**Hotel room-delivery robot**

**Who needs it**
- Hotel groups that buy by framework tender for many houses. Night staff lose hours carrying small orders to rooms.
- An indoor robot: a self-driving base that takes a closed cabinet with two compartments to the room, and can leave the cabinet on a rack.
- House technicians must be able to service it with hand tools.

**Load and travel**
- 10 kg in each compartment; each takes a box of 280 x 280 x 180 mm. A spilt 200 ml drink stays in its compartment.
- The base lifts 785 N, so that heavier cabinets can follow.
- Passes a 600 mm opening, turns on the spot within 650 mm, stands no taller than 1,200 mm, weighs under 45 kg empty.
- 1.2 m/s in clear corridors; 1:8 ramps and 10 mm sills with full load.
- 12 hours on a charge, with 30 trips of four minutes' driving.

**Fits**
- Rack: two level fore-and-aft arms, 10 mm wide, 453 mm between centres, upper edges 905 mm above the floor. The base may arrive 8 mm off line under a parked cabinet.
- Charging dock: two sprung contacts, 112 and 148 mm above the floor, 6 A.

**Safety**
- Emergency stop to ISO 13850, finger gaps to ISO 13854.
- A door leaf presses on a hand with at most 25 N. Doors stay locked without power.
- Parked, it withstands a 40 N push at 1 m height from any side.
- It stops before a stair edge.
- One person can roll away a stopped or flat robot.

**Cost and supply**
- 2,000 a year, at a making cost of €3,500 with tooling spread over three years.
- The maker assembles service machines and has machining, welding and sheet-metal shops. Suppliers nearby cast, forge, extrude, form plastics and rubber by any usual route, coat metal, cut gears and build electronics.

**Design reasoning**

**1. What ramps and leaning guests ask**

I reckon with 40 kg of robot and 20 kg of goods. On a 1:8 ramp the slope pulls with 60 × 9.81 × 0.124 = 73 N. Rolling resistance at 2% adds 12 N. On two 165 mm wheels that is 85 × 0.0825 / 2 = 3.5 N m each. The other hard cases are 785 N on the lift and 40 N at 1 m height on an empty, parked robot.

**2. A round base that turns about its own middle**

The drive wheels stand at mid-length, 360 mm apart, with castors before and behind. Steered wheels would need two more drives and room to swing. The base is 520 mm across, and the charging strips bring the length to 535 mm. Turning on the spot sweeps 2 × √(275² + 50²) = 559 mm.

Direct-drive hub motors give 5.5 N m at 162 rpm, or 1.4 m/s, and need no gearbox or chain. Their spring-applied 6 N m brakes also hold the ramp, if the tyres grip: 2 × 6 / 0.0825 = 145 N against 73 N.

**3. Keeping the tyres down at the foot of a ramp**

With wheels and castors on one rigid plate, the tyres would hang 11 mm clear where a 1:8 ramp begins (178 × 184 / 362 × 0.125). Sprung wheels would follow, but their grip would hardly grow with the payload.

So two 20 mm aluminium arms and a beam form one bogie, which carries both drive wheels and the front castors. Its pivot lies 75 mm ahead of the axle and 103 mm behind the front swivels, so the tyres take 103/178 = 58% of the pivot's load. It swings 9° each way, 12 mm at the wheels; the ramp asks about 5°. I estimate 250 N on the tyres with full load, so the ramp needs a friction of 85 / 250 = 0.34.

**4. Standing firm when someone leans on it**

A free bogie lets the body pitch about its pivot. The body weighs some 28 kg, and 28 × 9.81 × 0.075 / 0.875 = 24 N at 1 m would start to lift the rear castors. That fails the 40 N target. Whenever the brakes are on, a sprung solenoid bolt therefore slides under each arm's tail with 2 mm of play, and the robot stands on its front castors.

The weakest tipping line ahead then runs from a tyre to a front castor, about 138 mm from the middle. At the specified 36 kg, the lighter and so the worse case here, it takes 36 × 9.81 × 0.138 = 49 N. In a sideways push, though, the tails can rise off their bolts. The body then tips about a line from a rear castor to the pivot, some 100 mm from the middle, at about 28 × 9.81 × 0.1 + 8 × 9.81 × 0.16 = 40 N, bogie included. So the bolts must enter slots in the tails and hold them both ways. While driving, the bolts are back and two hydraulic dampers slow the pitching.

**5. Taking the cabinet off its rack**

The parked cabinet hangs by two lugs, 24 mm above its height on the lowered seat. The locating cones then pass 6 mm below its pan. A 30 mm lift raises the lug eyes 6 mm off the arms. With a cabinet aboard the controller keeps the seat raised, since a lowered cabinet would leave fingers only 3 mm above the lidars.

Four motors would need four drivers and could rack the seat. For the cost target, one gearmotor turns four Tr16x4 screws through one belt. It needs 785 N × 7 mm × tan 14° = 1.4 N m, and gives 2.7 N m. The threads lock themselves, so the lift needs no brake.

The cones catch 10 mm of error. They differ in diameter, so a cabinet set down back to front can't seat. Two sprung latches hold it without power.

**6. Doors that work beside hands**

One large leaf for each level would swing far into the corridor, so each level has two. Each leaf hangs on a steel shaft with two welded arms, turned by a worm gearmotor limited to 0.4 N m. That is 2.4 N at the free edge and 10 N at the hinge edge, 42 mm from the axis. A tolerance ring slips at 1.8 N m if someone forces a leaf. The liner stands back 25 mm from the arms. Sprung bolts keep the doors locked without power, and release cables end behind the screwed rear panel.

**7. Compartments that hold a spill**

Each bay is 310 x 310 x 240 mm. The cap's edge and the upper lock leave about 186 mm of doorway near its middle. The lift-out shelf has a 19 mm rim, and the lower floor a 14 mm kerb and sealed screws: 310 × 307 × 14 is about 1.3 litres on the level. Ramps ask for this height. The ribs that hold the divider are only 4 mm high, so that it still lifts out. One liner moulding serves as floor half and, turned over, as ceiling half, which saves a large mould.

**8. Power, stopping and leads**

The 24 V, 25 Ah pack holds 600 Wh. I estimate 40 W standing and 85 W driving. Twelve hours with two of driving take 10 × 40 + 2 × 85 = 570 Wh.

Either stop button opens the relays for wheels, lift and doors, and parts the brakes from the motors' supply. Held release buttons free the brakes from the main pack or the cabinet's own pack.

The wheel motors' leads run on the lower level, most sensor leads on the upper. A loop of flexible wire follows the seat to sprung contacts under the cabinet, and the cabinet's riser is tied to a rear post.

Two lidars see round the base. Two slanted sensors meet the floor 135 mm ahead of the front castors. From 0.5 m/s the robot stops in 0.5² / (2 × 1.4) = 0.09 m. It goes faster only over floor that the depth camera has seen.

**9. How the pieces are made**

- **Covers:** injection moulded PC-ABS, mostly 3 mm, with draft and bosses moulded in. Thermoformed skins need cheaper tools, but also trimming and bonded bosses on every robot.
- **Liner, shelf, deck, seat cover:** moulded ABS. **Lugs:** PA6-GF30, since they carry the hanging cabinet.
- **Plates:** laser cut 5052, which folds well. Castings would save screws but need dies.
- **Bogie arms, beam, blocks and seat plate:** 6061-T6, cut or sawn, then drilled, with threads in arms and blocks.
- **Posts:** sawn 6063 extrusion, tapped in its own port.
- **Round parts:** turned. **Door arms:** stamped S355, welded to S235 shafts, then zinc plated.
- **Bought:** hub motors, castors, gearmotors, screws with nuts, bearings, dampers, solenoids, batteries, sensors and computers.

**10. Order of assembly, and the way back in**

1. Fit nuts, uprights, buffers, bolts and rear castors to the base plate.
2. Build the bogie on the bench, lower it in and screw its blocks from below.
3. Add tray and wheel driver, then the finished lift drive on its plate.
4. Add boards, lidars, seat and looms; close skirts and deck; slide in the battery.
5. Build the cabinet from its floor up, with looms tied before the panels go on.
6. Screw the cap on through the open upper doors, close the rear panel, and set the cabinet on the seat.

The battery comes out through the rear hatch. Skirt tabs slide from under loosened screws.

**11. Check against the brief**

- **Payload, 10 kg a compartment:** to be tested; the shelf bears on steel rails from end to end.
- **Box size:** met, in the upper bay with its divider lifted out; bays 310 x 310 mm, lowest doorway 186 mm.
- **Spill:** met on level floor; to be tested on 1:8 ramps. There the 19 mm shelf rim holds 19² / (2 × 0.125) × 150 = 217 ml on each side of the divider, where 4 mm would hold 10 ml. The floor's 14 mm kerb holds 14² / (2 × 0.125) × 310 = 243 ml, where 3 mm would hold 11 ml; a higher one would block the cargo camera on the turned-over half.
- **Lift, 785 N:** to be tested. The motor has nearly twice the torque, but the 4 mm frame plate spans 289 mm between uprights and may sag. Its bending has to be worked out first, and the plate stiffened if the screws would lean.
- **Opening, turning, height:** met; 520, 559 and 1,050 mm, or 1,080 mm with the seat raised.
- **Mass:** 36 kg specified; my piece-by-piece sum is near 40 kg. Both are under 45 kg; to be weighed.
- **Speed:** met by the motor's rating, 1.4 m/s.
- **Ramp:** met on torque, 3.5 of 5.5 N m; grip to be tested.
- **10 mm sill:** to be tested; the front castors need good grip at the tyres. A 65 mm wheel asks a push of √(32.5² − 22.5²) / 22.5 = 1.04 times its load, so grip and motor torque have to be worked out for that, or the castors enlarged.
- **12 hours:** to be tested; only 5% in hand, on estimated loads and a new pack. Ageing will use that up, so a larger pack or a lower standing load has to be worked out.
- **Rack:** missed sideways. The cones catch 10 mm, but a 10 mm arm in a 19 mm eye allows only 4.5 mm either way, both in picking up and in setting down. The eyes must widen to at least 10 + 2 × 8 = 26 mm, with sloping tops that centre the hanging cabinet, or two opposite errors make 16 mm, more than the cones catch. At 45° such tops are 8 mm high, more than the 6 mm of lift off the arms, so a longer lift and the lugs' strength have to be worked out with them.
- **Dock:** met; strips centred at 112 and 148 mm, wired for 6 A.
- **Stop function:** to be assessed to ISO 13850.
- **Finger gap:** met between liner and door arms, 25 mm; missed at the leaves' edges, which close to 1 to 3 mm, and at the arms' rubber stops, which both rely on the force limit; met above the lidars, where the raised seat keeps at least 3 + 24 = 27 mm; missed at the rack between the rising seat and the hanging cabinet, where 24 mm closes to nothing. There the controller must move the seat only while the lidars see nobody within 1 m, which is to be tested. Will the buyer take the force limit at the leaves' edges and the rubber stops?
- **Door force:** missed near the axis, else to be tested. The 0.4 N m limit gives 10 N at the hinge edge and 0.4 / 0.025 = 16 N at the rubber stops, where 0.67 N m would give 27 N. But a finger wedged less than 0.4 / 25 = 0.016 m from the axis feels more than 25 N. Guards out to 20 mm must hold it to 0.4 / 0.02 = 20 N; their shape has to be worked out, since the side panel stands about 11 mm from the upper axes. Whether the leaves run freely at this limit is to be tested.
- **Locked without power:** met; springs hold each bolt 6 mm past the edge of its catches.
- **40 N push, parked:** 49 N by statics ahead, but only about 40 N sideways, with nothing in hand until the bolts hold both ways; to be tested with them. While driving, less than that starts to lift the rear castors. The buffers stop that tilt at 9°; whether the robot then stays up is to be tested.
- **Stair edge:** to be tested.
- **Rolling away:** missed when both packs are empty, or the main pack with no cabinet aboard, since the brakes then stay on. A socket on the base must let a portable 24 V pack feed the rear release button, so that they open only while it is held. Its place at the crowded rear and its feed on the power board have to be worked out.
- **Cost:** not costed. The single lift motor, hub drives and shared liner serve it. Parts, labour and tooling spread over 6,000 robots must be summed against €3,500 before moulds are ordered.
- **Service with hand tools:** covers and battery need only hex keys and a screwdriver; reach to the inner parts is to be tried.

The model below lacks the slots for the bogie's bolts, the wider lug eyes with their longer lift, the guards at the door axes and the socket for the brake release.

1. Door guards, brake release, bogie bolts, lidar watch over the rising seat: people can be hurt, so release waits.
2. Lugs and lift: release waits for the lugs' mould too.
3. Buyer's answer: before the door tests.

design.py (build123d, millimetres) builds the pieces and their assembly, and ends with product, the parts list, where each made piece names the folder of its shop programs. Its other words: bodies: what moves as one, the first standing still; joins: how the copies of a body hold; joints: a tree, each at 0 in the pose drawn; stops: copies that meet at the end of a range; loops: pins that close a linkage; couples: gears, screws, belts and cables; rolls: how it runs on the floor; cables: drawn only; order: each copy with the way it comes from, and how far; show: about six seconds of the product at work; along: threaded on before the wire is fixed; carries: the load of its use; yearly: how many are made in a year; spec: the ratings, loads, sizes and flows of such a product; drives: what moves each axis; tools: tool points with their payload; harnesses: wires and cables with their ends, holds and runs, cut to length. Part 1 of 5:

FILE: design.py
"""Hotel delivery robot: a round chassis with a lifting seat, and a two-level cabin with four powered doors."""

import functools
import math

from build123d import *


SIDES = (-1, 1)
WALL, THIN_WALL, RIB = 3, 2.5, 1.6  # mouldings
DRAFT = 1
SEAM, DOOR_GAP, HINGE_GAP, LEAF_GAP = 0.4, 1.5, 3, 1
CLEAR = {3: 3.4, 4: 4.5, 5: 5.5, 6: 6.6}  # ISO 273 clearance holes
CLINCH = {3: (4.2, 6.3, 1.5), 4: (5.4, 7.9, 2)}  # shank, body, height
PILOT, BOSS_D = 2.8, 7  # for 3.5 tapping screws
INSERT_HOLE, INSERT_L, INSERT_BOSS = 5, 6, 10  # M4 heat-set inserts
PITCH = {3: 0.5, 4: 0.7, 5: 0.8, 6: 1, 10: 1.5}  # ISO 261 coarse threads
TAP_RUNOUT, REAM_STOCK, DRILL_POINT = 2, 0.25, 118
TIE_SLOT, TIE_BRIDGE = (6, 4), 6
SHOULDER_SCREWS = {12: (10, 16, 18, 8, 6), 8: (6, 11, 13, 5.5, 4)}  # ISO 7379: thread, its length, head, its height, key
BARB, PRESS, BEARING_PRESS = 0.5, 0.02, 0.01

# Skirts and deck
BASE_R, SKIRT_MOUTH_R, SHOULDER_R = 260, 246, 252.5
SKIRT_Z, SKIRT_RIM_Z, CREASE_Z, DECK_Z = 41, 43.5, 280, 330
SKIRT_FOOT_ROUND, SKIRT_TOP_ROUND = 22, 10
SKIRT_TAB, SKIRT_TAB_W, SKIRT_TAB_T = (176, 152), 24, (THIN_WALL - 0.08, THIN_WALL + 0.6)
DECK_LEDGES, LEDGE_T, LEDGE_Z = [(128, 198), (214, 96)], (1.4, 2.7), DECK_Z - WALL - 1.2
SERVICE_Y, SERVICE_W, SERVICE_H, SERVICE_Z = 234, 208, 192, 172  # flat land at the rear
CONTROL_Z, SONAR_X, SWITCH_X = 240, 86, 46
BUTTON_HOLE, BUTTON_DEPTH, STOP_DEPTH, ROCKER_HOLE, ROCKER_DEPTH = 16.2, 24, 28, 23, 17
VENT_Z, VENT_PITCH, VENTS = 192, 8, 15
HATCH_W, HATCH_H, HATCH_Z = 166, 84, 130
LID_W, LID_H, LID_DEPTH, LID_SCREW = 202, 102, 39, (93, 30)
STRIP_L, STRIP_W, STRIP_T, STRIP_PITCH, STRIP_STUD_X = 100, 14, 2, 36, 38
STRIP_NUT_H, RING_T = 3.2, 0.8  # the ring terminal lies between two nuts
DECK_POST_X, DECK_POST_Y = 150, (-76, 120)
LIDAR_Y, LIDAR_D, LIDAR_TOP = 208, 60, 357
LIDAR_Z, LIDAR_FOOT, LIDAR_HOLES = 300, 62, (48, 48)

# Chassis frame
BASE_PLATE_Z, PLATE_T, BASE_PLATE_R, FRAME_PLATE_R, PLATE_FRONT_Y, PLATE_REAR_Y = 85, 4, 252, 243, -136, 226
POST, POST_PORT, POST_THREAD, UPRIGHT_L = 15, 4.2, 16, 111
BASE_TOP = BASE_PLATE_Z + PLATE_T
FRAME_Z = BASE_TOP + UPRIGHT_L
FRAME_TOP = FRAME_Z + PLATE_T
FRONT_UPRIGHT, REAR_UPRIGHT = (98, -113), (98, 176)
FRONT_CASTOR, REAR_CASTOR = (50, -178), (72, 184)  # as far out as the skirt lets them swivel, over the whole swing of the bogie
CASTOR_D, CASTOR_W, CASTOR_TRAIL, CASTOR_PLATE, CASTOR_HOLES, CASTOR_SHEET = 65, 22, 15, 60, 46, 2.5
CASTOR_TURNS = (-45, 45, 90, 90)  # where each wheel trails, from +x
BRACKET_T, BRACKET_Y, BRACKET_FOOT, BRACKET_SCREW = 2, 170, (100, 24), (42, 186)
# It goes faster only over floor that the depth camera has seen, 0.3 to 3 m ahead; from 1.4 m/s it stops in 700.
DROP_CASE, DROP_HOLES, DROP_TILT, DROP_WINDOW = (22, 14, 8), 13, 25, (10, 12)
FRONT_DROP, REAR_DROP = (114, -200), (22, 200)  # roots of the sensors' tabs
FRONT_DROP_TAB, REAR_DROP_TAB = (26, 39, 32), (16, 33, 19)  # width, length, and the sensor's place along it
CABLE_NOTCH_X, CABLE_HOLE_D, CABLE_HOLES, BASE_CABLE_HOLE = 70, 26, [(92, 140), (150, -115), (-92, 140)], (180, -120)
BASE_TIES = {"driver": (78, 74, 90), -1: (-98, 92, 90), 1: (98, 92, 90)}  # x, y and direction of the cable
FRAME_TIES = {"computer": (-108, 108, 15), "front lidar": (-125, -128, -10), "rear lidar": (-120, 162, 10), "motion": (108, 108, -15), "side": (186, 104, 105),
              "rear": (128, 166, 150), "seat": (42, 55, 80), "seat switch": (-42, 55, 100), "lift motor": (90, -31, 0), "battery": (-42, 210, 0), "dock": (42, 210, 0),
              "drop": (0, -162, 0), "left drop": (-150, -108, -10), -1: (-61, 36, 90), 1: (61, 36, 90)}

# Drive wheels and suspension
# Two arms and a beam make one bogie, which carries the drive wheels and the front castors, follows the foot of a ramp, and stands on the whole track sideways.
# Its pivot lies nearer to the tyres than to the castors, so that the payload adds grip, and high, so that driving presses the tyres down and braking lifts the rear less.
WHEEL_D, WHEEL_W, TRACK, RIM_D, STATOR_D = 165, 46, 360, 130, 108
AXLE_Z = WHEEL_D / 2
AXLE_D, AXLE_SLOT, AXLE_FLATS, AXLE_L, ELBOW, ELBOW_RISE = 16, 16.1, 14, 37, 12, 22
ARM_X, ARM_W, ARM_REACH, ARM_EYE, ARM_LAND = 138, 20, 75, 14, 25
ARM_NOSE, ARM_ARCH, ARM_SADDLE = (-172, 117), [(-126, 101), (-40, 99)], (28, 118)  # y, z: the arm's front corner, its underside over the base plate, and the root of its tail
ARM_IN, ARM_OUT, ARM_ROOM = ARM_X - ARM_W / 2, ARM_X + ARM_W / 2, 3
PIVOT_Z, PIVOT_D, SHOULDER_L, BUSH_D, BUSH_L, BUSH_FLANGE, END_PLAY = 125, 12, 25, 14, 12, 20, 0.5
SWING = 9  # degrees each way: 12 at the wheels, and 16 the other way at the front castors
BEAM_T, BEAM_RIM, BEAM_NECK_Y, BEAM_END_Y, BEAM_SCREW_Y, BEAM_THREAD = 8, 2, -180, -130, (-163, -139), 19
BEAM_TOP = BASE_PLATE_Z + BEAM_T
AXLE_DROP, BEAM_DROP, BLOCK_DROP = PIVOT_Z - AXLE_Z, PIVOT_Z - BEAM_TOP, PIVOT_Z - BASE_TOP
WELLS = [(152, 208, -96, 96), (126, 160, -48, 64), (97, 160, -48, 22)]  # x from, to and y from, to: for the tyre, the arm and the motor's elbow
CAP_L, CAP_H, CAP_SCREW_Y, CAP_PINCH, CAP_THREAD = 46, 20, 15, 1, 16
BLOCK_W, BLOCK_L, BLOCK_H, BLOCK_Y, BLOCK_SCREW_Y, BLOCK_THREAD = 20, 40, 48, -83, 12, 23
BLOCK_X = ARM_IN - 1 - END_PLAY - BLOCK_W / 2
BUFFER_D, BUFFER_TIP, BUFFER_H, DROOP_Y, BUMP_Y = 15, 13, 10, 76, 42
# A damper on each tail, 77 from the pivot, slows the body's pitching while the robot drives: 108 N m s together. Its head swings below the lift's belt.
DAMPER_D, DAMPER_ROD_D, DAMPER_BORE, DAMPER_SHUT, DAMPER_STROKE, DAMPER_ROD_L, PISTON_L = 15, 6, 12, 98, 30, 60, 6
DAMPER_PIN, DAMPER_EYE_D, DAMPER_NECK, DAMPER_WASHER = (8, 16), 16, 12, (6.4, 12, 1.6)
DAMPER_HEAD, DAMPER_FOOT, DAMPER_BLOCK_H = (49, 149), (148, 99), 30  # y, z of its pins on the arm and on the block
DAMPER_L, DAMPER_X = math.dist(DAMPER_HEAD, DAMPER_FOOT), ARM_IN - DAMPER_WASHER[2] - DAMPER_PIN[1] / 2
# Whenever the brakes are on, a bolt springs under each tail. The body can then pitch only 1 degree on the pivot, and the whole robot stands on its front castors.
BOGIE_LOCK, BOGIE_LOCK_GAP, BOGIE_LOCK_LAND = (126, 45), 2, 24

# Flat solenoid bolts of bogie and seat
FLAT_CASE, FLAT_BOLT, FLAT_BOLT_Z, FLAT_GUIDE, FLAT_THREAD = (52, 22, 12), (14, 4), 6, 20, 5
FLAT_HOLES = [(x, side * 7.5) for x in (-48, -6) for side in SIDES]

# Battery and chassis electronics
PACK_W, PACK_L, PACK_H, PACK_REAR, PACK_EAR, PACK_EAR_T, PACK_NOSE = 130, 200, 78, 178, (76, 116), 2, 3
PACK_FUSE, PACK_FUSE_AT = (26, 14, 8), (36, 0, 56)  # the cap of the main fuse, behind the battery lid
TRAY_T, TRAY_H, TRAY_PLAY, TRAY_STUDS = 1, 60, 1, [(45, 10), (45, 130)]
DRIVER, DRIVER_Y, DRIVER_HOLES = (120, 90, 30), -85, (100, 70)
COMPUTER, COMPUTER_X, COMPUTER_HOLES = (80, 120, 36), -186, (64, 104)
AERIALS, SMA_D = [(-28, y) for y in (-36, 0, 36)], 6.35
BOARD_T, BOARD_ROUND, BOARD_HOLE, BOARD_INSET, STANDOFF_L = 1.6, 2, 3.2, 5, 10
POWER_BOARD, POWER_BOARD_AT = (140, 88), (0, 120)
MOTION_BOARD, MOTION_BOARD_AT = (76, 116), (186, 0)

# Lift
STROKE, LEAD, LIFT_SCREW, SCREW_D, SCREW_TOP = 30, 4, (95, 70), 16, 360
SEAT_Z, SEAT_W, SEAT_L, SEAT_ROUND, SEAT_SKIRT = 364, 260, 220, 20, 70
SEAT_PLATE_Z = SEAT_Z - THIN_WALL - PLATE_T
JOURNAL_D, PULLEY_BORE = 10, 8
RADIAL_D, RADIAL_H, THRUST_D, THRUST_H, BALL_D, BALL_TRACK = 22, 6, 24, 9, 4.762, 17  # bearings 6900 and 51100
HOUSING_D, HOUSING_FLANGE, HOUSING_FLANGE_T, HOUSING_SPIGOT, HOUSING_H, HOUSING_PCD = 30, 48, 7, 28, 22, 38
THRUST_SEAT, HOUSING_BORE = 15, 19
NUT_D, NUT_L, NUT_FLANGE, NUT_FLANGE_T, NUT_PCD = 24, 25, 45, 8, 33
TUBE_D, TUBE_WALL, TUBE_L = 45, 2.5, 27.5
PULLEY_TEETH, BELT_PITCH, BELT_W, PULLEY_L, PULLEY_HUB = 20, 5, 10, 21, 6
PULLEY_R = PULLEY_TEETH * BELT_PITCH / (2 * math.pi)
PULLEY_FLAT, BELT_LAND, SHIM = 3, 0.5, (8, 14, 1.5)
PULLEY_TOP = FRAME_Z - SHIM[2]
BELT_Z = PULLEY_TOP - (PULLEY_HUB + PULLEY_L) / 2
LIFT_MOTOR_Y, LIFT_MOTOR_D, LIFT_MOTOR_L, LIFT_MOTOR_PCD, LIFT_MOTOR_BOSS = -70, 42, 131, 32, 25
IDLER, IDLER_D, IDLER_L, IDLER_PIN, IDLER_WASHER = (32, -69), 22, SHOULDER_L - END_PLAY, 8, (6.4, 18, 1.6)
CONE_X, CONE_D, CONE_CATCH, CONE_H, CONE_BORE = 90, 32, 10, 14, 9
SLEEVE_D, SLEEVE_L, SLEEVE_HOLE, SLEEVE_LEAD_IN = 7, 10, 7.1, 0.3  # through cone and seat cover, so that the screw clamps the guide post metal on metal
CONE_SEAT = SLEEVE_L - THIN_WALL
KEY_CONE_D = 45  # a cabin that stands back to front stays on it, clear of the contacts and the seat switch
GUIDE_D, GUIDE_H, GUIDE_BORE, GUIDE_NECK, GUIDE_SHOULDER, GUIDE_PCD = 32, 86, 17, 14, 16, 24.5
COLLAR_D, COLLAR_T, GUIDE_THREADS = 16, 6, {4: 10, 5: 12}
COLLAR_Z = FRAME_TOP + GUIDE_H - GUIDE_NECK - STROKE
LIMIT_D, LIMIT_L, LIMIT_Z = 8, 30, (COLLAR_Z - COLLAR_T + 2, COLLAR_Z + STROKE - 2)  # the collar reaches each switch 2 before its hard stop
DOCK, DOCK_HOLES, DOCK_BACK = (32, 12), 44, 10  # spring contacts between seat and cabin
SEAT_SWITCH, SEAT_SWITCH_Y, SEAT_SWITCH_HOLES, PLUNGER_D = (30, 14, 22), 28, 22, 6  # it snaps over with the cabin 1.5 off the seat, after the contacts have met at 3
# Two latches on the seat stand up through the cabin's floor, and their bolts spring out over it. They hold at any height of the seat, and draw back only at the rack.
LATCH, LATCH_WINDOW, LATCH_LEAD_X, LATCH_LEAD_WAY = (124, 45), (62, 34), -39, (12, 7)
# Without power, a rod through a hole in the seat's cover pushes each bolt back by its lug.
RELEASE_LUG, RELEASE_X, RELEASE_HOLE, RELEASE_Z = (4, 4, 18), -6, 4, 353

# Cabin skin. Rows: height, half width, half depth, fullness (2 is round, 6 nearly square)
CABIN_ROWS = [(396, 242, 242, 2), (451, 227, 229, 2.4), (506, 215, 217, 3), (561, 204, 208, 3.8), (616, 194, 201, 5), (671, 188, 198, 6),
              (726, 189, 198, 6), (781, 192, 200, 6), (836, 195, 202, 6), (891, 197, 204, 6), (946, 199, 206, 6)]
PAN_Z, PAN_TOP, PAN_R, PAN_ROUND = 360, 397, 242, 10
PAN_SCREW = (166, 40)
SEAM_X, SEAM_ANGLE, SEAM_ROWS = 168, 35, [(390, 174), (690, 175), (950, 192)]
LEAF_BEVEL = {"lower": SEAM_ANGLE, "upper": 20}  # of the hinge edge, whose inner corner swings past the side panel
BAND_Z, BAND_H, BAND_ROW, BAND_END_Y = 690, 30, (189, 198.5, 6), -110
BADGE_W, BADGE_H, BADGE_T, HALO, BADGE_Y = 80, 34, 3, 2.5, -200
CAP_Z, CAP_EDGE_Z, ROOF_Z, CAP_ROW, ROOF_ROW = 932, 970, 998, (200, 207, 6), (188, 168, 6)
FASCIA = [(0, 912), (56, 911), (69, 925), (145, 914), (146, CAP_Z)]  # the cap's lower edge at the front
FASCIA_GAPS = (DOOR_GAP, DOOR_GAP, HINGE_GAP, HINGE_GAP, DOOR_GAP)  # under its corners: an opening leaf slides outward beneath the falling run
POD_W, POD_H, POD_Z, POD_DEPTH, POD_FACE_W, POD_FACE_H, POD_FACE_Z = 162, 44, 948, 17, 150, 21, 957.5
POD_SCREW_X, POD_GATE, POD_SLOT_H, POD_WAY, POD_WAY_Z = 62, (48, -3.5, 0), 9, (100, 30), 946
WINDOW_W, WINDOW_H, WINDOW_T, WINDOW_Z = 104, 14, 1, 937
LUG_OUTLINE, LUG_ROUNDS = [(249, 812), (249, 888), (235, 923), (212, 948)], (10, 60, 60, 20)
LUG_TIP_Z, LUG_EYE = 954, (217, 236, 818, 881)
LUG_DEPTH, LUG_ROUND, LUG_SCREWS = 64, 6, [(-16, 893), (16, 893), (0, 920)]
LUG_ROOT = [(194, 805), (199, CAP_Z - 1), (200.5, CAP_Z - 0.8), (200.5, 960)]
LUG_SEAT_X = 199
HEIGHT, CONSOLE_W, CONSOLE_ROUND, WING_X, WING_Z = 1050, 240, 8, 178, 1014
CONSOLE_L, CONSOLE_Y, CONSOLE_SCREW = 176, 25, (130, 55)
SLOT_W, SLOT_H, GRILLE_T = 208, 11, 1.5
READOUT_W, READOUT_H, READOUT_X, READOUT_Z = 78, 22, -71, 1027
READOUT_DEPTH = 12
DISPLAY, DISPLAY_VIEW, GASKET_T, DISPLAY_SCREW = (232, 140, 8), (224, 126), 1, (14, 76)  # 10.1 inch
TOP_BUTTON, RELEASE_BUTTON_X = (45, 142), -90

# Cabin frame
FLOOR_T, SHEET_T, BAR_T, SPACER_L = 3, 2.5, 4, 45
FLOOR_TOP = SEAT_Z + FLOOR_T
SILL_Z = FLOOR_TOP + SPACER_L
LINER_Z = SILL_Z + SHEET_T
BAY, BAY_H, BAY_FRONT, BAY_ROUND, SHELF_H = 310, 240, -128, 25, 40
LINER_H = THIN_WALL + BAY_H + SHELF_H / 2
MID_Z = LINER_Z + LINER_H
SHELF_Z = MID_Z + SHELF_H / 2
WAIST_Z = SHELF_Z - BAR_T
TOP_PLATE_Z = MID_Z + LINER_H
TOP_PLATE_TOP = TOP_PLATE_Z + SHEET_T
CABIN_POST, LINER_SCREW_X, LINER_CORNER_Y, LINER_MID_Y = (171, 100), 143, (-70, 150), 40
PANEL_SCREW_Z, WAIST_SCREW_Z, LUG_BAR_SCREW_Z, LUG_BAR_Z = (540, 800), (712, 723), (890, 920), (882, 929)
REAR_SCREW_X, REAR_TABS, TAB_W = 70, [(206, 432), (196, 920)], 22
SILL_R, TOP_FRONT, MOTOR_EAR = 231, (150, -177), [(178, -152), (190, -138), (190, -115)]
TIE_MOUNT = (13, 13, 4)
FLOOR_TIES = {"door": (-37, -12, 90), "riser": (76, 72, 0), "light": (100, -30, 0), "release": (-108, 154, 50)}
TOP_TIES = {"riser": (136, -14, 90), "cargo": (76, -72, 90), "release": (-66, 82, 90)}
LOOM_WAY, LIGHT_WAY, RISER_WAY = (16, 26), (174, -72), (171, 72)
WAIST_FRONT = [(100, -186), (135, -182), (155, -173.5), (166, -162), (172, -147)]  # bar and light board stand back from the band, so that light spreads all over it
BAND_SCREW, BAND_TAB_W, BAND_TAB_T, BAND_TAB_RISE = (120, -172), 14, (2.2, 2.9), 1.3
BAND_FLOOR_Y, BAND_FLOOR_Z, BAND_FLOOR_T = -142, 677.5, (1.4, 2.6)
RAIL, RAIL_WALL, DIVIDER_H = (6, 290, 12), 1, 234  # the divider is lifted into its rail, clear of the shelf's groove, and swung out
DIVIDER_L, DIVIDER_T, GROOVE_H, KERB_T, CAP_SPACER_L = 304, 3, 4, 2, 40
KERB_H, SHELF_RIM_H = 14, 19  # each holds a spilt drink of 200 ml on a 1:8 ramp
SHELF_RAIL_T, SHELF_RAIL_Y, SHELF_RAIL_L, SHELF_RAIL_H, SHELF_LEDGE = 1.5, 24, 264, 27, (14.5, 312)
RAIL_SPACER, SEAL_WASHER, SHELF_NOTCH, LINER_NOTCH = (4.3, 8, 5), (4.3, 9, 0.8), (14, 26), (10.5, 5)
FINGER_GAP, LINER_CHEEK_H = 25, 25  # above its cheeks the liner stands back from the door arms by the finger gap of ISO 13854
CABIN_PACK, CABIN_PACK_Y, STRAP_W, STRAP_T, STRAP_FOOT = (135, 70, 38), 125, 30, 1.5, 22
PAD_T, PAD_FITTED = 3, 2
CHARGER, CHARGER_AT, CHARGER_HOLES = (44, 70, 20), (-120, 62), [(0, -28), (0, 28)]
CHARGE_BOARD, CHARGE_BOARD_AT = (120, 50), (0, 55)
DOOR_BOARD, DOOR_BOARD_AT = (110, 70), (0, -78)
LIGHT_BOARD, LIGHT_SCREWS = [*WAIST_FRONT, (158, -147), (132, -160)], [(52, -166), (140, -168)]  # the right half
TABLET, TABLET_Y, TABLET_HOLES, UNIT_FOOT = (100, 70, 18), 35, (110, 56), 2
SPEAKER, SPEAKER_X = (70, 15, 16), 50
CARGO_CAMERA, CARGO_CAMERA_Y, CARGO_CAMERA_HOLES = (34, 24, 12), -148, 26
DEPTH_CAMERA, DEPTH_CAMERA_HOLES, CAMERA_TILT = (90, 17, 20), 45, 45
CAMERA_BRACKET, CAMERA_BRACKET_T, TONGUE_RISE, TONGUE_W = (134, 16), 1.5, 4.5, 60

# Door hinges
# The drivers limit each motor to 0.4 N m: 2.4 N at the leaf's free edge, 10 N at its hinge edge, 16 N at the bumpers. So a blocked leaf stalls its motor, which then backs off.
# A tolerance ring between each motor's hub and its shaft slips only under a hand, at 1.8 N m: under the worm's strength, and far under the arms' 22 N m.
HINGE, DOOR_SWING, DOOR_SHAFT_D, DOOR_PIN_D, DOOR_PIN_L, DOOR_BUSH = (173, -134), 75, 12, 6, 4.5, (8, 10, 12)
DOOR_ARM_T, DOOR_ARM_EDGES, DOOR_HUB_D, DOOR_ARM_REACH, DOOR_TAB_Y, DOOR_TAB_W, DOOR_TAB_H = 3, (-2, 6), 20, 68, 50, 26, 22
DOOR_SCREW_PITCH, DOOR_SCREW_RISE = 14, 16
DOOR_ARM_Z = {"lower": (475, 630), "upper": (745, 880)}
DOOR_TORQUE = 0.4
BUMPER_D, BUMPER_STEM, BUMPER_REACH = 7, (3, 3), 25  # each arm of an open leaf meets a bumper in the side panel, so far from its hinge
DOOR_MOTOR_TURN, DOOR_MOTOR_HOLES, SET_SCREW_Z = 25, [(8, 9), (8, -9), (-25, 9), (-25, -9)], 5.5
DOOR_GEARBOX, DOOR_GEARBOX_END, DOOR_MOTOR_L, DOOR_ENCODER_L, DOOR_MOTOR_FLAT = (46, 32, 25), 14.5, 31, 10, 2.5
CLUTCH_LIFT, CLUTCH_D, CLUTCH_L, CLUTCH_DEPTH, CLUTCH_RING, CLUTCH_SPIGOT = 1.5, 16, 24, 12, (8.5, 10, 10), 11
DOOR_SHAFT_LIFT = CLUTCH_LIFT + CLUTCH_L - CLUTCH_SPIGOT
DOOR_SHAFT_L = {"lower": SHELF_Z + 1 - DOOR_BUSH[1] - 0.5 - LINER_Z - DOOR_SHAFT_LIFT, "upper": TOP_PLATE_Z - DOOR_SHAFT_LIFT - SHELF_Z - 1}
# Stops stand 1 behind both free corners of each shut leaf and take a push. A spring holds a bolt 1 before the catches of both leaves; it takes a pull.
SILL_STOP, SILL_STOP_R, WAIST_STOP, TOP_STOP = (12, -234), 10, (48, -194), (80, -201)
BOLT, BOLT_THROW, LOCK_CASE, LOCK_OFFSET, LOCK_SCREW, LOCK_NOSE = (20, 6), 10, (40, 22, 28), 4, (15, 6), (9, 7, 4)  # nose: y, across, long
BOLT_BEVEL = (5.5, 6.5)  # a leaf that is shut by hand presses the bolt back
RELEASE_KNOB, KNOB_HOLE, KNOB_D, KNOB_H, KNOB_FERRULE = (-30, 194), 6, 10, 14, 8  # behind the rear panel, each on the release cable of its bolt
BOLT_AT = {"lower": (-221, SILL_Z), "upper": (-190, TOP_PLATE_Z - LOCK_CASE[2])}
CATCH, CATCH_X, CATCH_REACH, CATCH_Z = (30, 22, 2), 16, 16, {"lower": 432, "upper": 891.5}
# Each magnet lies plumb with its switch and gives it 20 G or more in the board's plane; neighbours' poles alternate.
MAGNET_D, MAGNET_H, MAGNET_Y, MAGNETS = 10, 5, -178, {"lower": (30, 664), "upper": (88, 714.5)}

LOW = (Align.CENTER, Align.CENTER, Align.MIN)
HIGH = (Align.CENTER, Align.CENTER, Align.MAX)
BEHIND = (Align.MAX, Align.CENTER, Align.MIN)
UP, DOWN, LEFT, RIGHT, FRONT, REAR = (0, 0, 1), (0, 0, -1), (-1, 0, 0), (1, 0, 0), (0, -1, 0), (0, 1, 0)

# Sockets of the bought units: kind of plug, mouth, way out, way along the pins
PLUGS = {"XT60": (15.6, 8.3, 7), "XT30": (10.7, 5.7, 6), "Mini-Fit 2x5": (22.7, 10.1, 9), "Micro-Fit 2x2": (7.4, 7.4, 6), "Micro-Fit 2x4": (13.4, 7.4, 6), "JST GH 3": (5.5, 4.7, 3),
         "JST PH 2": (6.3, 5, 4.5), "JST PH 3": (8.3, 5, 4.5), "JST PH 4": (10.3, 5, 4.5), "USB-A": (12.5, 5, 12), "USB-C": (9, 3.3, 6.5)}
PACK_PORTS = {"power": ("XT60", (-30, 0, 56), REAR, RIGHT), "data": ("JST PH 3", (-8, 0, 56), REAR, RIGHT)}
DRIVER_PORTS = {"power": ("XT30", (42, 28, DRIVER[2]), UP, RIGHT), "bus": ("JST PH 4", (42, -30, DRIVER[2]), UP, REAR), "enable": ("JST PH 3", (42, 8, DRIVER[2]), UP, RIGHT),
                -1: ("Mini-Fit 2x5", (-DRIVER[0] / 2, 26, 15), LEFT, REAR), 1: ("Mini-Fit 2x5", (DRIVER[0] / 2, 26, 15), RIGHT, REAR)}
COMPUTER_PORTS = {"power": ("Micro-Fit 2x2", (20, COMPUTER[1] / 2, 16), REAR, RIGHT),
                  -1: ("USB-A", (-8, -COMPUTER[1] / 2, 18), FRONT, RIGHT), 1: ("USB-A", (-8, COMPUTER[1] / 2, 18), REAR, RIGHT)}
DROP_PORTS = {"signal": ("JST GH 3", (0, DROP_CASE[1] / 2, DROP_CASE[2] / 2), REAR, RIGHT)}
DOCK_PORTS = {"all": ("Micro-Fit 2x4", (0, 0, -DOCK_BACK), DOWN, RIGHT)}
DISPLAY_PORTS = {"video": ("USB-C", (70, 0, 0), DOWN, REAR)}
TABLET_PORTS = {name: (kind, (x, y, TABLET[2]), UP, REAR) for name, kind, x, y in [
    ("power", "Micro-Fit 2x2", -14, -24), ("depth", "USB-C", -36, -20), ("cargo", "USB-C", 30, -20),
    ("readout", "JST PH 4", -26, 20), ("wake", "JST PH 2", 14, 24), (-1, "JST PH 2", -42, 6), (1, "JST PH 2", 42, 6)]}
TABLET_PORTS["video"] = ("USB-C", (-10, TABLET[1] / 2, 9), REAR, RIGHT)


# ---------------------------------------------------------------- features that many pieces share

def tan(degrees):
    return math.tan(math.radians(degrees))


def polar(r, degrees):
    return r * math.cos(math.radians(degrees)), r * math.sin(math.radians(degrees))


def pair(x, y):
    return [(-x, y), (x, y)]


def four(x, y, centre=(0, 0)):
    return [(centre[0] + i * x, centre[1] + j * y) for j in SIDES for i in SIDES]


def grid(size, centre=(0, 0)):
    return four(size[0] / 2, size[1] / 2, centre)


def bolt_circle(pcd, count, centre=(0, 0), start=90):
    return [tuple(c + v for c, v in zip(centre, polar(pcd / 2, start + 360 * k / count))) for k in range(count)]


def board_holes(size, centre=(0, 0)):
    return four(size[0] / 2 - BOARD_INSET, size[1] / 2 - BOARD_INSET, centre)


def points_on(places, points):
    return [tuple((place * Pos(x, y)).position)[:2] for place in places for x, y in points]


def facing(at, way):
    """The plane at that point whose z points along way."""
    return Plane(at, x_dir=(0, 1, 0) if abs(way[0]) > 0.9 else (1, 0, 0), z_dir=way)


def block(plane, w, h, r, depth, draft=DRAFT, mode=Mode.ADD):
    """A block with round corners that narrows away from the plane."""
    with BuildSketch(plane) as outline:
        RectangleRounded(w, h, r)
    return extrude(outline.sketch, amount=depth, taper=draft, mode=mode)


def pin(plane, d, length, draft=0.6, mode=Mode.ADD):
    """A round boss or core pin that is d across at the plane; a negative draft widens it."""
    with Locations(plane):
        Cone(d / 2, d / 2 - length * tan(draft), length, align=LOW, mode=mode)


def boss(at, way, length, d=BOSS_D, hole=PILOT, floor=1):
    """A cored screw boss from its mouth along way into the wall that carries it."""
    pin(facing(at, way), d, length, -0.6)
    pin(facing(at, way), hole, length - floor, mode=Mode.SUBTRACT)


def insert_boss(at, way, length, floor=1):
    """A boss with a straight seat for a heat-set insert, cored out below it."""
    boss(at, way, length, INSERT_BOSS, INSERT_HOLE - 0.2, floor)
    drill(at, way, INSERT_HOLE, INSERT_L)


def drill(at, way, d, depth):
    with Locations(facing(at, way)):
        Cylinder(d / 2, depth, align=LOW, mode=Mode.SUBTRACT)


def drilled(at, way, d, depth):
    """A blind hole that ends in the drill's point."""
    drill(at, way, d, depth)
    with Locations(facing(at, way).offset(depth)):
        Cone(d / 2, 0, d / 2 / tan(DRILL_POINT / 2), align=LOW, mode=Mode.SUBTRACT)


def tapped(at, way, d, depth):
    drilled(at, way, d - PITCH[d], depth + TAP_RUNOUT)
    drill(at, way, d, depth)


def holes(points, d):
    with Locations(*points):
        Circle(d / 2, mode=Mode.SUBTRACT)


def windows(points, w, h, r=10):
    with Locations(*points):
        RectangleRounded(w, h, r, mode=Mode.SUBTRACT)


def tie_bridges(bridges):
    """Two slots for a cable tie at each (x, y, direction of the cable)."""
    for x, y, turn in bridges:
        with Locations(Location((x, y), turn)):
            with GridLocations(0, TIE_BRIDGE + TIE_SLOT[1], 1, 2):
                RectangleRounded(*TIE_SLOT, 1, mode=Mode.SUBTRACT)


def countersinks(points, z, way, size):
    """90 degree seats for ISO 10642 heads."""
    with Locations(*[facing((x, y, z), way) for x, y in points]):
        Cone(1.12 * size, 0, 1.12 * size, align=LOW, mode=Mode.SUBTRACT)


def turned(profile):
    """The solid that the (radius, z) outline sweeps about z."""
    with BuildSketch(Plane.XZ) as half:
        Polygon(*profile, align=None)
    return revolve(half.sketch, Axis.Z)


def flange(root, out, width, t, leg, up=UP, angle=90):
    """A leg of sheet bent toward up with an inner radius of t. root: the middle of the edge, on the face away from up; leg: its flat length."""
    side = Vector(out).cross(Vector(up))
    on_arc = lambda r, a: Vector(0, 2 * t) + Vector(polar(r, a - 90))
    run = Vector(polar(leg, angle))
    with BuildSketch(Plane(root, x_dir=out, z_dir=side)) as section:
        with BuildLine():
            ThreePointArc(on_arc(2 * t, 0), on_arc(2 * t, angle / 2), on_arc(2 * t, angle))
            Polyline(on_arc(2 * t, angle), on_arc(2 * t, angle) + run, on_arc(t, angle) + run, on_arc(t, angle))
            ThreePointArc(on_arc(t, angle), on_arc(t, angle / 2), on_arc(t, 0))
            Line(on_arc(t, 0), on_arc(2 * t, 0))
        make_face()
    return extrude(section.sketch, amount=width / 2, both=True)


def leg_face(root, out, t, along, up, angle, inner=False):
    """The place so far along the leg of a flange, on its outer or inner face: z points away from the sheet, and y back to the bend."""
    out, up, (c, s) = Vector(out), Vector(up), polar(1, angle)
    run, outward = out * c + up * s, out * s - up * c
    away = -outward if inner else outward
    return Plane(Vector(root) + up * 2 * t + outward * (t if inner else 2 * t) + run * along, x_dir=away.cross(run), z_dir=away).location


def leg_holes(place, pitch, d, t):
    """Two holes through a leg, on both sides of a place on its face."""
    with Locations(*[place * Pos(x, y) for x, y in pair(pitch / 2, 0)]):
        Cylinder(d / 2, t, align=HIGH, mode=Mode.SUBTRACT)


def screw_slots(places):
    """Slots for M4 screws that open toward -y of each place, so that a tab slides under the head."""
    with Locations(*places):
        Circle(CLEAR[4] / 2)
        Polygon((-CLEAR[4] / 2, 0), (-CLEAR[4] / 2 - 0.3, -10), (CLEAR[4] / 2 + 0.3, -10), (CLEAR[4] / 2, 0), align=None)


def rib(plane, length, height, t=RIB):
    """A drafted rib that stands on the plane, along its x."""
    with BuildSketch(plane) as root:
        Rectangle(length, t)
    extrude(root.sketch, amount=height, taper=0.6)


def ring_of(z, a, b, n, inset=0, start=90, count=64):
    """The closed outline |x/a|^n + |y/b|^n = 1 at height z, moved inward by inset."""
    points = []
    for k in range(count):
        c, s = polar(1, start + 360 * k / count)
        r = (abs(c) ** n + abs(s) ** n) ** (-1 / n)
        normal = Vector(math.copysign(abs(c) ** (n - 1), c) / a, math.copysign(abs(s) ** (n - 1), s) / b).normalized()
        points.append(Vector(a * r * c, b * r * s, z) - normal * inset)
    return Wire([Edge.make_spline(points, periodic=True, parameters=list(range(count + 1)))])


def cabin_row(z):
    low, high = next((a, b) for a, b in zip(CABIN_ROWS, CABIN_ROWS[1:]) if z <= b[0])
    return [u + (v - u) * (z - low[0]) / (high[0] - low[0]) for u, v in zip(low[1:], high[1:])]


def skin_x(y, z):
    a, b, n = cabin_row(z)
    return a * (1 - abs(y / b) ** n) ** (1 / n)


def skin_y(x, z):
    a, b, n = cabin_row(z)
    return b * (1 - abs(x / a) ** n) ** (1 / n)


# ---------------------------------------------------------------- outer bodies that the covers are cut from

@functools.cache
def base_body(inset=0):
    with BuildPart() as body:
        with BuildSketch(Plane.XZ) as half:
            Polygon((0, SKIRT_Z + inset), (BASE_R - inset, SKIRT_Z + inset), (BASE_R - inset, CREASE_Z), (SHOULDER_R - 0.9 * inset, DECK_Z - inset), (0, DECK_Z - inset), align=None)
            foot, _, top = half.vertices().filter_by(lambda v: v.X > 1).sort_by(Axis.Y)
            fillet(foot, SKIRT_FOOT_ROUND - inset)
            fillet(half.vertices().sort_by_distance(top)[0], SKIRT_TOP_ROUND - inset)
        revolve(axis=Axis.Z)
    return body.part


@functools.cache
def rear_base_body(inset=0):
    with BuildPart() as body:
        add(base_body(inset))
        depth = BASE_R + 4 - SERVICE_Y + inset
        more = 2 * inset + 2 * depth * tan(2 * DRAFT)
        block(facing((0, BASE_R + 4, SERVICE_Z), FRONT), SERVICE_W + more, SERVICE_H + more, 12 + inset, depth, 2 * DRAFT, Mode.SUBTRACT)
    return body.part


@functools.cache
def cabin_body(inset=0):
    return Solid.make_loft([ring_of(*row, inset, -90) for row in CABIN_ROWS])


@functools.cache
def band_body(inset=0):
    return Solid.extrude(Face(ring_of(BAND_Z - 2 * BAND_H, *BAND_ROW, inset)), (0, 0, 4 * BAND_H))


@functools.cache
def cap_body(inset=0):
    a, b, n = CAP_ROW
    lean = lambda z: (z - CAP_Z) * tan(DRAFT)
    low, edge = CAP_Z - 30 - inset, CAP_EDGE_Z - 0.4 * inset
    rings = [ring_of(z, a - lean(z), b - lean(z), n, inset) for z in (low, edge)]
    return Solid.make_loft([*rings, ring_of(ROOF_Z - inset, ROOF_ROW[0] - 0.7 * inset, ROOF_ROW[1] - 0.35 * inset, ROOF_ROW[2])], ruled=True)


@functools.cache
def seam_zone(gap, side=False, angle=SEAM_ANGLE):
    """What lies in front of the two door seams, or (side) to the right of the front and the rear seam, gap clear of their middles."""
    way, rings = Vector(polar(1, -angle)), []
    for z, y in SEAM_ROWS:
        on = Vector(SEAM_X, -y, z) + Vector(polar(gap if side else -gap, 90 - SEAM_ANGLE))
        near, far = on - way * 20, on + way * 260
        twin = (lambda p: Vector(p.X, -p.Y, z)) if side else (lambda p: Vector(-p.X, p.Y, z))
        rings.append(Wire.make_polygon([near, far, twin(far), twin(near)]))
    return Solid.make_loft(rings, ruled=True)


@functools.cache
def leaf_zone(level):
    """The room of the right door leaf of that level."""
    far, edge = 400, BAND_H / 2 + DOOR_GAP
    with BuildPart() as zone:
        with BuildSketch(Plane.XZ):
            if level == "lower":
                Polygon((LEAF_GAP / 2, PAN_TOP + 2), (far, PAN_TOP + 2), (far, BAND_Z - edge), (LEAF_GAP / 2, BAND_Z - edge), align=None)
            else:
                top = [(x + DOOR_GAP if x else LEAF_GAP / 2, z - gap) for (x, z), gap in zip(FASCIA, FASCIA_GAPS)]
                Polygon((LEAF_GAP / 2, BAND_Z + edge), (far, BAND_Z + edge), (far, CAP_Z - DOOR_GAP), *top[::-1], align=None)
            with Locations((0, BAND_Z)):
                Ellipse(BADGE_W / 2 + HALO + DOOR_GAP, BADGE_H / 2 + HALO + DOOR_GAP, mode=Mode.SUBTRACT)
        extrude(amount=far)
        add(seam_zone(HINGE_GAP / 2, angle=LEAF_BEVEL[level]), mode=Mode.INTERSECT)
    return zone.part


@functools.cache
def panel_zone(rear=False):
    """The room of the right side panel, or of the rear panel."""
    with BuildPart() as zone:
        add(seam_zone(2 * SEAM - HINGE_GAP / 2).rotate(Axis.Z, 180) if rear else seam_zone(HINGE_GAP / 2, side=True))
        with Locations((0, 0, PAN_TOP + SEAM)):
            Box(900, 900, CAP_Z - PAN_TOP - 2 * SEAM, align=LOW, mode=Mode.INTERSECT)
        if not rear:
            with Locations(facing((0, BAND_END_Y + SEAM, BAND_Z), FRONT)):
                Box(900, BAND_H + 2 * SEAM, 300, align=LOW, mode=Mode.SUBTRACT)
    return zone.part


def cabin_wall(zone):
    """The cabin's skin within a zone."""
    add(zone)
    add(cabin_body(), mode=Mode.INTERSECT)
    add(cabin_body(WALL), mode=Mode.SUBTRACT)


@functools.cache
def pan_body(inset=0):
    with BuildPart() as body:
        pin(facing((0, 0, PAN_TOP), DOWN), 2 * (PAN_R - inset), PAN_TOP - PAN_Z - inset, DRAFT)
        fillet(body.faces().sort_by(Axis.Z)[0].edges(), PAN_ROUND - inset)
    return body.part


@functools.cache
def lug_body(inset=0):
    root = LUG_ROOT[0][0] - 10
    with BuildPart() as body:
        with BuildSketch(Plane.XZ) as outline:
            Polygon((root, LUG_OUTLINE[0][1] - 1.5), *LUG_OUTLINE, (root, LUG_TIP_Z + 7), align=None)
            if inset:
                offset(amount=-inset, kind=Kind.INTERSECTION)
            for corner, r in zip(LUG_OUTLINE, LUG_ROUNDS):
                fillet(outline.vertices().sort_by_distance(corner)[0], r - inset)
        extrude(amount=LUG_DEPTH, both=True)
        with BuildSketch(Plane.XY.offset(LUG_ROOT[0][1])):
            half = LUG_DEPTH / 2 - inset
            Polygon((root, -half), (root + 80, 80 * tan(3) - half), (root + 80, half - 80 * tan(3)), (root, half), align=None)
        extrude(amount=170, mode=Mode.INTERSECT)
        cheeks = [f for f in body.faces() if abs(f.normal_at().Y) > 0.9]
        fillet([e for f in cheeks for e in f.edges() if e.center().X > root + inset + 1], LUG_ROUND - inset)
    return body.part


@functools.cache
def lug_zone():
    with BuildPart() as zone:
        with BuildSketch(Plane.XZ):
            Polygon((LUG_ROOT[0][0], 740), (340, 740), (340, 1030), (LUG_ROOT[-1][0], 1030), *LUG_ROOT[::-1], align=None)
        extrude(amount=120, both=True)
    return zone.part


@functools.cache
def pod_body(inset=0):
    """About the middle of its back, which lies on the cap; z points forward."""
    with BuildPart() as body:
        with BuildSketch():
            with Locations((0, 0.3 * inset)):
                RectangleRounded(POD_W - 2.1 * inset, POD_H - 2.6 * inset, 8 - inset)
        with BuildSketch(Plane.XY.offset(POD_DEPTH - inset)):
            with Locations((0, POD_FACE_Z - POD_Z - 0.25 * inset)):
                RectangleRounded(POD_FACE_W - 1.4 * inset, POD_FACE_H - 1.25 * inset, 6 - inset)
        loft()
        fillet(body.faces().sort_by(Axis.Z)[-1].edges(), 3.5 - inset)
    return body.part


@functools.cache
def console_body(inset=0):
    """About the middle of its foot, on the cap's roof."""
    slope = (WING_Z - ROOF_Z - THIN_WALL) / (WING_X - CONSOLE_W / 2)
    with BuildPart() as body:
        block(Plane.XY, 2 * WING_X - 4 * inset, CONSOLE_L - 2 * CONSOLE_ROUND - 4 - 2 * inset, 30 - inset, 30, 3 * DRAFT)
        with BuildSketch(Plane.XZ):
            top = THIN_WALL - inset + WING_X * slope
            Polygon((-top / slope, 0), (top / slope, 0), (0, top), align=None)
        extrude(amount=CONSOLE_L, both=True, mode=Mode.INTERSECT)
        block(Plane.XY, CONSOLE_W + 1 - 2 * inset, CONSOLE_L - 2 * inset, CONSOLE_ROUND - inset, HEIGHT - ROOF_Z - inset)
        fillet(body.faces().sort_by(Axis.Z)[-1].edges(), 3 - inset)
    return body.part


@functools.cache
def bay_body(inset=0):
    """One half of the liner, run on past its open front; z = 0 is the underside of its floor."""
    with BuildPart() as body:
        grow = THIN_WALL - inset + (LINER_H - THIN_WALL) * tan(DRAFT)
        block(facing((0, BAY_FRONT + BAY / 2 - 40, LINER_H), DOWN), BAY + 2 * grow, BAY + 80 + 2 * grow, BAY_ROUND + grow, LINER_H - inset)
        fillet(body.faces().sort_by(Axis.Z)[0].edges(), 6 - inset)
    return body.part


@functools.cache
def shelf_body(inset=0):
    with BuildPart() as body:
        with BuildSketch(Plane.XY.offset(-SHELF_H)) as outline:
            with Locations((0, BAY_FRONT + BAY / 2 + 1)):
                Rectangle(BAY + 1 - 2 * inset, BAY + 2 - 2 * inset)
            fillet(outline.vertices().group_by(Axis.Y)[-1], BAY_ROUND + 2 - inset)
            fillet(outline.vertices().group_by(Axis.Y)[0], 6 - inset)
        extrude(amount=SHELF_H - inset, taper=DRAFT)
        if inset:
            fillet(body.faces().sort_by(Axis.Z)[-1].edges(), 1)
    return body.part


@functools.cache
def seat_body(inset=0):
    with BuildPart() as body:
        block(Plane.XY.offset(-SEAT_SKIRT), SEAT_W + 2.5 - 2 * inset, SEAT_L + 2.5 - 2 * inset, SEAT_ROUND - inset, SEAT_SKIRT - inset)
        fillet(body.faces().sort_by(Axis.Z)[-1].edges(), 4 - inset)
    return body.part


@functools.cache
def lid_body(inset=0):
    with BuildPart() as body:
        block(Plane.XY, HATCH_W + 4 - 2 * inset, HATCH_H + 4 - 2 * inset, 14 - inset, LID_DEPTH - inset, 8)
        fillet(body.faces().sort_by(Axis.Z)[-1].edges(), 5 - inset)
    return body.part


# ---------------------------------------------------------------- hole patterns and places

LEVELS = ("lower", "upper")
DOORS = [(level, side) for level in LEVELS for side in SIDES]
UPRIGHTS = pair(*FRONT_UPRIGHT) + pair(*REAR_UPRIGHT)
DECK_POSTS = [p for y in DECK_POST_Y for p in pair(DECK_POST_X, y)]
CASTORS = pair(*FRONT_CASTOR) + pair(*REAR_CASTOR)
FRONT_STUDS, REAR_STUDS = ([p for c in pair(*castor) for p in grid((CASTOR_HOLES, CASTOR_HOLES), c)] for castor in (FRONT_CASTOR, REAR_CASTOR))
BLOCK_SCREWS = four(BLOCK_X, BLOCK_SCREW_Y, (0, BLOCK_Y)) + four(ARM_X, BLOCK_SCREW_Y, (0, DAMPER_FOOT[0]))
BEAM_SCREWS = [p for y in BEAM_SCREW_Y for p in pair(ARM_X, y)]
DROOP_BUFFERS, BUMP_BUFFERS = pair(ARM_X, DROOP_Y), pair(ARM_X, BUMP_Y)
TRAY_SCREWS = [p for stud in TRAY_STUDS for p in pair(*stud)]
LIFT_SCREWS = four(*LIFT_SCREW)
HOUSING_SCREWS = [p for c in LIFT_SCREWS for p in bolt_circle(HOUSING_PCD, 3, c)]
NUT_SCREWS = [p for c in LIFT_SCREWS for p in bolt_circle(NUT_PCD, 3, c, math.copysign(90, c[1]))]
GUIDES = pair(CONE_X, 0)
ENDS = [Rot(0, 0, 180), Rot(0, 0, 0)]
BOGIE_LOCKS = [Pos(*at) * turn for at, turn in zip(pair(*BOGIE_LOCK), ENDS)]
LATCHES = [turn * Pos(*LATCH) for turn in ENDS]
BOGIE_LOCK_SCREWS, LATCH_SCREWS = points_on(BOGIE_LOCKS, FLAT_HOLES), points_on(LATCHES, FLAT_HOLES)
LATCH_MIDDLES = points_on(LATCHES, [(-FLAT_CASE[0] / 2, 0)])
GUIDE_SCREWS = [p for c in GUIDES for p in bolt_circle(GUIDE_PCD, 3, c)]
LIFT_MOTOR_SCREWS = bolt_circle(LIFT_MOTOR_PCD, 4, (0, LIFT_MOTOR_Y), 45)
PULLEYS = LIFT_SCREWS + [(0, LIFT_MOTOR_Y)]
CHASSIS_STANDOFFS = board_holes(POWER_BOARD, POWER_BOARD_AT) + board_holes(MOTION_BOARD, MOTION_BOARD_AT)
FLOOR_STANDOFFS = board_holes(CHARGE_BOARD, CHARGE_BOARD_AT) + board_holes(DOOR_BOARD, DOOR_BOARD_AT)
LINER_CORNERS = [p for y in LINER_CORNER_Y for p in pair(LINER_SCREW_X, y)]
LINER_MIDS = pair(LINER_SCREW_X, LINER_MID_Y)
REAR_SCREWS = [(side * REAR_SCREW_X, y, z) for y, z in REAR_TABS for side in SIDES]
STRAP_SCREWS = pair(CABIN_PACK[0] / 2 + STRAP_FOOT - 7, CABIN_PACK_Y)
CHARGER_SCREWS = [(CHARGER_AT[0] + x, CHARGER_AT[1] + y) for x, y in CHARGER_HOLES]
TABLET_SCREWS = grid(TABLET_HOLES, (0, TABLET_Y))
LIGHT_STANDOFFS = [p for screw in LIGHT_SCREWS for p in pair(*screw)]
DOCK_SCREWS = pair(DOCK_HOLES / 2, 0)
SEAT_SWITCH_SCREWS = pair(SEAT_SWITCH_HOLES / 2, SEAT_SWITCH_Y)
SILL_EDGE = [*MOTOR_EAR, (190, 135), (110, 205)]
POST_HOLES = [(z, RIGHT, 4, "drilled") for z in PANEL_SCREW_Z] + [(z, RIGHT, 4, "tapped") for z in (MID_Z, *LUG_BAR_SCREW_Z)] + [(z, REAR, 4, "tapped") for z in WAIST_SCREW_Z]
LOCK_SCREWS = {level: pair(LOCK_SCREW[0], y + LOCK_SCREW[1]) for level, (y, _) in BOLT_AT.items()}
ROOF_SWITCHES = [*pair(*TOP_BUTTON), (0, TOP_BUTTON[1]), (RELEASE_BUTTON_X, TOP_BUTTON[1])]  # wake, stop, key, brake release
DISPLAY_Z = HEIGHT - THIN_WALL - 0.7 * GASKET_T - DISPLAY[2]

FRONT_DROP_PLACES = [leg_face((x, y, PLATE_T), REAR, PLATE_T, FRONT_DROP_TAB[2], DOWN, 90 - DROP_TILT, inner=True) for x, y in pair(*FRONT_DROP)]  # on the base plate
REAR_DROP_PLACE = leg_face((*REAR_DROP, 0), REAR, PLATE_T, REAR_DROP_TAB[2], UP, 90 - DROP_TILT) * Rot(0, 0, -90)  # on the frame plate
DROP_WINDOW_Z = FRAME_Z + REAR_DROP_PLACE.position.Z - (SERVICE_Y - WALL / 2 - REAR_DROP_PLACE.position.Y) * tan(DROP_TILT)
POD_PLACE = Pos(0, (POD_Z - CAP_Z) * tan(DRAFT) - CAP_ROW[1], POD_Z) * Rot(90 - DRAFT, 0, 0)
CHIN_RISE = POD_FACE_Z - POD_FACE_H / 2 - POD_Z + POD_H / 2
WINDOW_PLACE = POD_PLACE * Pos(0, WINDOW_Z - POD_Z, (WINDOW_Z - POD_Z + POD_H / 2) * POD_DEPTH / CHIN_RISE) * Rot(math.degrees(math.atan2(POD_DEPTH, CHIN_RISE)), 0, 0)
CONSOLE_FRONT = Pos(0, CONSOLE_Y - CONSOLE_L / 2, ROOF_Z) * Rot(90 - DRAFT, 0, 0)

GRILLE_PLACE = CONSOLE_FRONT * Pos(0, SLOT_H / 2 + 2.6, -THIN_WALL - GRILLE_T)
LID_PLACE = facing((0, SERVICE_Y, HATCH_Z), REAR).location
TONGUE_PLACE = leg_face((0, TONGUE_RISE, CAMERA_BRACKET_T), FRONT, CAMERA_BRACKET_T, DEPTH_CAMERA[1] / 2, DOWN, CAMERA_TILT)  # on the camera bracket


def door_motor_place(level, side):
    """The motor's face on the underside of the sill plate, or on the top plate."""
    turn = Rot(0, 0, -DOOR_MOTOR_TURN if side > 0 else 180 + DOOR_MOTOR_TURN)
    if level == "lower":
        return Pos(side * HINGE[0], HINGE[1], SILL_Z) * turn
    return Pos(side * HINGE[0], HINGE[1], TOP_PLATE_TOP) * turn * Rot(180, 0, 0)


def door_arm_places(level, side):
    """The left doors take the same arms as the right ones, turned over."""
    return [Pos(side * HINGE[0], HINGE[1], z) * Rot(0, 90 - 90 * side, 0) * Pos(0, 0, -DOOR_ARM_T / 2) for z in DOOR_ARM_Z[level]]


def bumper_seats(level, side):
    """The middle of each dome that an arm's front edge touches when the leaf is open."""
    x, y, _ = Vector(HINGE) + Vector(-BUMPER_REACH, DOOR_ARM_EDGES[0] - BUMPER_D / 2).rotate(Axis.Z, DOOR_SWING)
    return [(side * x, y, z) for z in DOOR_ARM_Z[level]]


def leaf_bosses(level, side):
    return [tuple((arm * Pos(k * DOOR_SCREW_PITCH / 2 - DOOR_ARM_REACH, -DOOR_TAB_Y, DOOR_SCREW_RISE)).position) for arm in door_arm_places(level, side) for k in SIDES]


def catch_place(level, side):
    """The catch's front face, between its two screws; it reaches down to the lower bolt, or up to the upper."""
    return Plane((side * CATCH_X, BOLT_AT[level][0] + BOLT[1] / 2 + 1, CATCH_Z[level]), x_dir=RIGHT if level == "lower" else LEFT, z_dir=REAR).location


def catch_bosses(level, side):
    return [tuple((catch_place(level, side) * Pos(x, y)).position) for x, y in pair(DOOR_SCREW_PITCH / 2, 0)]


DOOR_MOTOR_SCREWS = [tuple((door_motor_place("lower", side) * Pos(x, y)).position)[:2] for side in SIDES for x, y in DOOR_MOTOR_HOLES]


# ---------------------------------------------------------------- chassis covers

def skirt_half(body, way):
    """The half of the base's skin toward -y or +y, with four slotted tabs that reach the two plates and four ledges under the deck's rim."""
    add(body())
    add(body(WALL), mode=Mode.SUBTRACT)
    with Locations((0, 0, SKIRT_Z), (0, 0, DECK_Z)):
        Cylinder(SKIRT_MOUTH_R, 20, mode=Mode.SUBTRACT)
    split(bisect_by=facing((0, way * SEAM / 2, 0), (0, way, 0)))
    split(bisect_by=Plane.XY.offset(SKIRT_RIM_Z))
    with BuildPart() as tabs:
        for side in SIDES:
            for (x, y), seat, up in [(SKIRT_TAB, BASE_PLATE_Z, -1), (SKIRT_TAB, FRAME_TOP, 1), *[(ledge, LEDGE_Z, 0) for ledge in DECK_LEDGES]]:
                tip, root = SKIRT_TAB_T if up else LEDGE_T
                for reach, width, t in ((y - 7, SKIRT_TAB_W, tip), (y + 55, SKIRT_TAB_W + 8, root)):
                    with BuildSketch(facing((side * x, way * reach, seat + up * t / 2), FRONT)):
                        Rectangle(width, t)
                loft()
        add(body(WALL / 2), mode=Mode.INTERSECT)
        with BuildSketch():
            screw_slots([Location((x, way * y), 90 - 90 * way) for x, y in pair(*SKIRT_TAB)])
        extrude(amount=DECK_Z, mode=Mode.SUBTRACT)
    add(tabs.part)


def make_front_skirt():
    with BuildPart() as skirt:
        skirt_half(base_body, -1)
    return skirt.part


def make_rear_skirt():
    with BuildPart() as skirt:
        skirt_half(rear_base_body, 1)
        for x, z in four(*LID_SCREW, (0, HATCH_Z)):
            insert_boss((x, SERVICE_Y, z), FRONT, INSERT_L + 1, floor=-1)
        with BuildSketch(Plane.XZ.offset(-SERVICE_Y)):
            with Locations((0, HATCH_Z)):
                RectangleRounded(HATCH_W, HATCH_H, 4)
            with Locations(*[(x, CONTROL_Z) for x in (-SONAR_X, 0, SWITCH_X, SONAR_X)]):
                Circle(BUTTON_HOLE / 2)
            with Locations((-SWITCH_X, CONTROL_Z)):
                Circle(ROCKER_HOLE / 2)
            with Locations((0, VENT_Z)):
                with GridLocations(VENT_PITCH, 0, VENTS, 1):
                    SlotOverall(13, 3, rotation=90)
            with Locations((REAR_DROP[0], DROP_WINDOW_Z)):
                RectangleRounded(*DROP_WINDOW, 3)
        extrude(amount=WALL, mode=Mode.SUBTRACT)
    return skirt.part


def make_deck():
    drop = DECK_Z - FRAME_TOP - UPRIGHT_L
    with BuildPart() as deck:
        pin(Plane.XY.offset(-WALL), 2 * (SKIRT_MOUTH_R - SEAM), WALL, DRAFT)
        block(Plane.XY, SEAT_W + 14, SEAT_L + 14, SEAT_ROUND + 6, 4, 3)  # rim against dirt
        block(Plane.XY.offset(-WALL), SEAT_W + 9, SEAT_L + 9, SEAT_ROUND + 3.5, 8, 2, Mode.SUBTRACT)
        for side in SIDES:  # ribs
            rib(facing((0, side * 140, -WALL), DOWN), 380, 9)
            rib(Plane((side * 175, 0, -WALL), x_dir=REAR, z_dir=DOWN), 320, 8)
        for x, y in DECK_POSTS:  # screw wells
            pin(facing((x, y, -WALL), DOWN), 19, drop - WALL, 3)
            pin(facing((x, y, 0), DOWN), 14, drop - WALL, 3, Mode.SUBTRACT)
            drill((x, y, 0), DOWN, CLEAR[5], drop)
        for side in SIDES:
            drill((0, side * LIDAR_Y, 0), DOWN, LIDAR_D + 2, WALL)
    return deck.part


def make_battery_lid():
    with BuildPart() as lid:
        block(Plane.XY, LID_W, LID_H, 8, WALL, 3)
        add(lid_body())
        add(lid_body(WALL), mode=Mode.SUBTRACT)
        for x, y in four(*LID_SCREW) + four(STRIP_STUD_X, STRIP_PITCH / 2):
            drill((x, y, 0), UP, CLEAR[4], LID_DEPTH)
    return lid.part


def seat_cover_moulding():
    with BuildPart() as cover:
        add(seat_body())
        add(seat_body(THIN_WALL), mode=Mode.SUBTRACT)
        for x, y in GUIDES:
            drill((x, y, 0), DOWN, SLEEVE_D + 0.5, THIN_WALL)
        for x, y in LATCH_MIDDLES:
            block(Plane((x, y, -THIN_WALL)), FLAT_CASE[0] + 1.5, FLAT_CASE[1] + 1.5, 1, THIN_WALL, mode=Mode.SUBTRACT)
        drill((0, SEAT_SWITCH_Y, 0), DOWN, PLUNGER_D + 1, THIN_WALL)
        block(Plane.XY.offset(-THIN_WALL), DOCK[0] + 1, DOCK[1] + 1, 2, THIN_WALL, mode=Mode.SUBTRACT)
    return cover.part


RELEASE_HOLES = [((side * (SEAT_W / 2 + 1), side * LATCH[1], RELEASE_Z - SEAT_Z), (-side, 0, 0)) for side in SIDES]


def make_seat_cover():
    with BuildPart() as cover:
        add(seat_cover_moulding())
        for at, way in RELEASE_HOLES:
            drill(at, way, RELEASE_HOLE, 2 * THIN_WALL)
    return cover.part
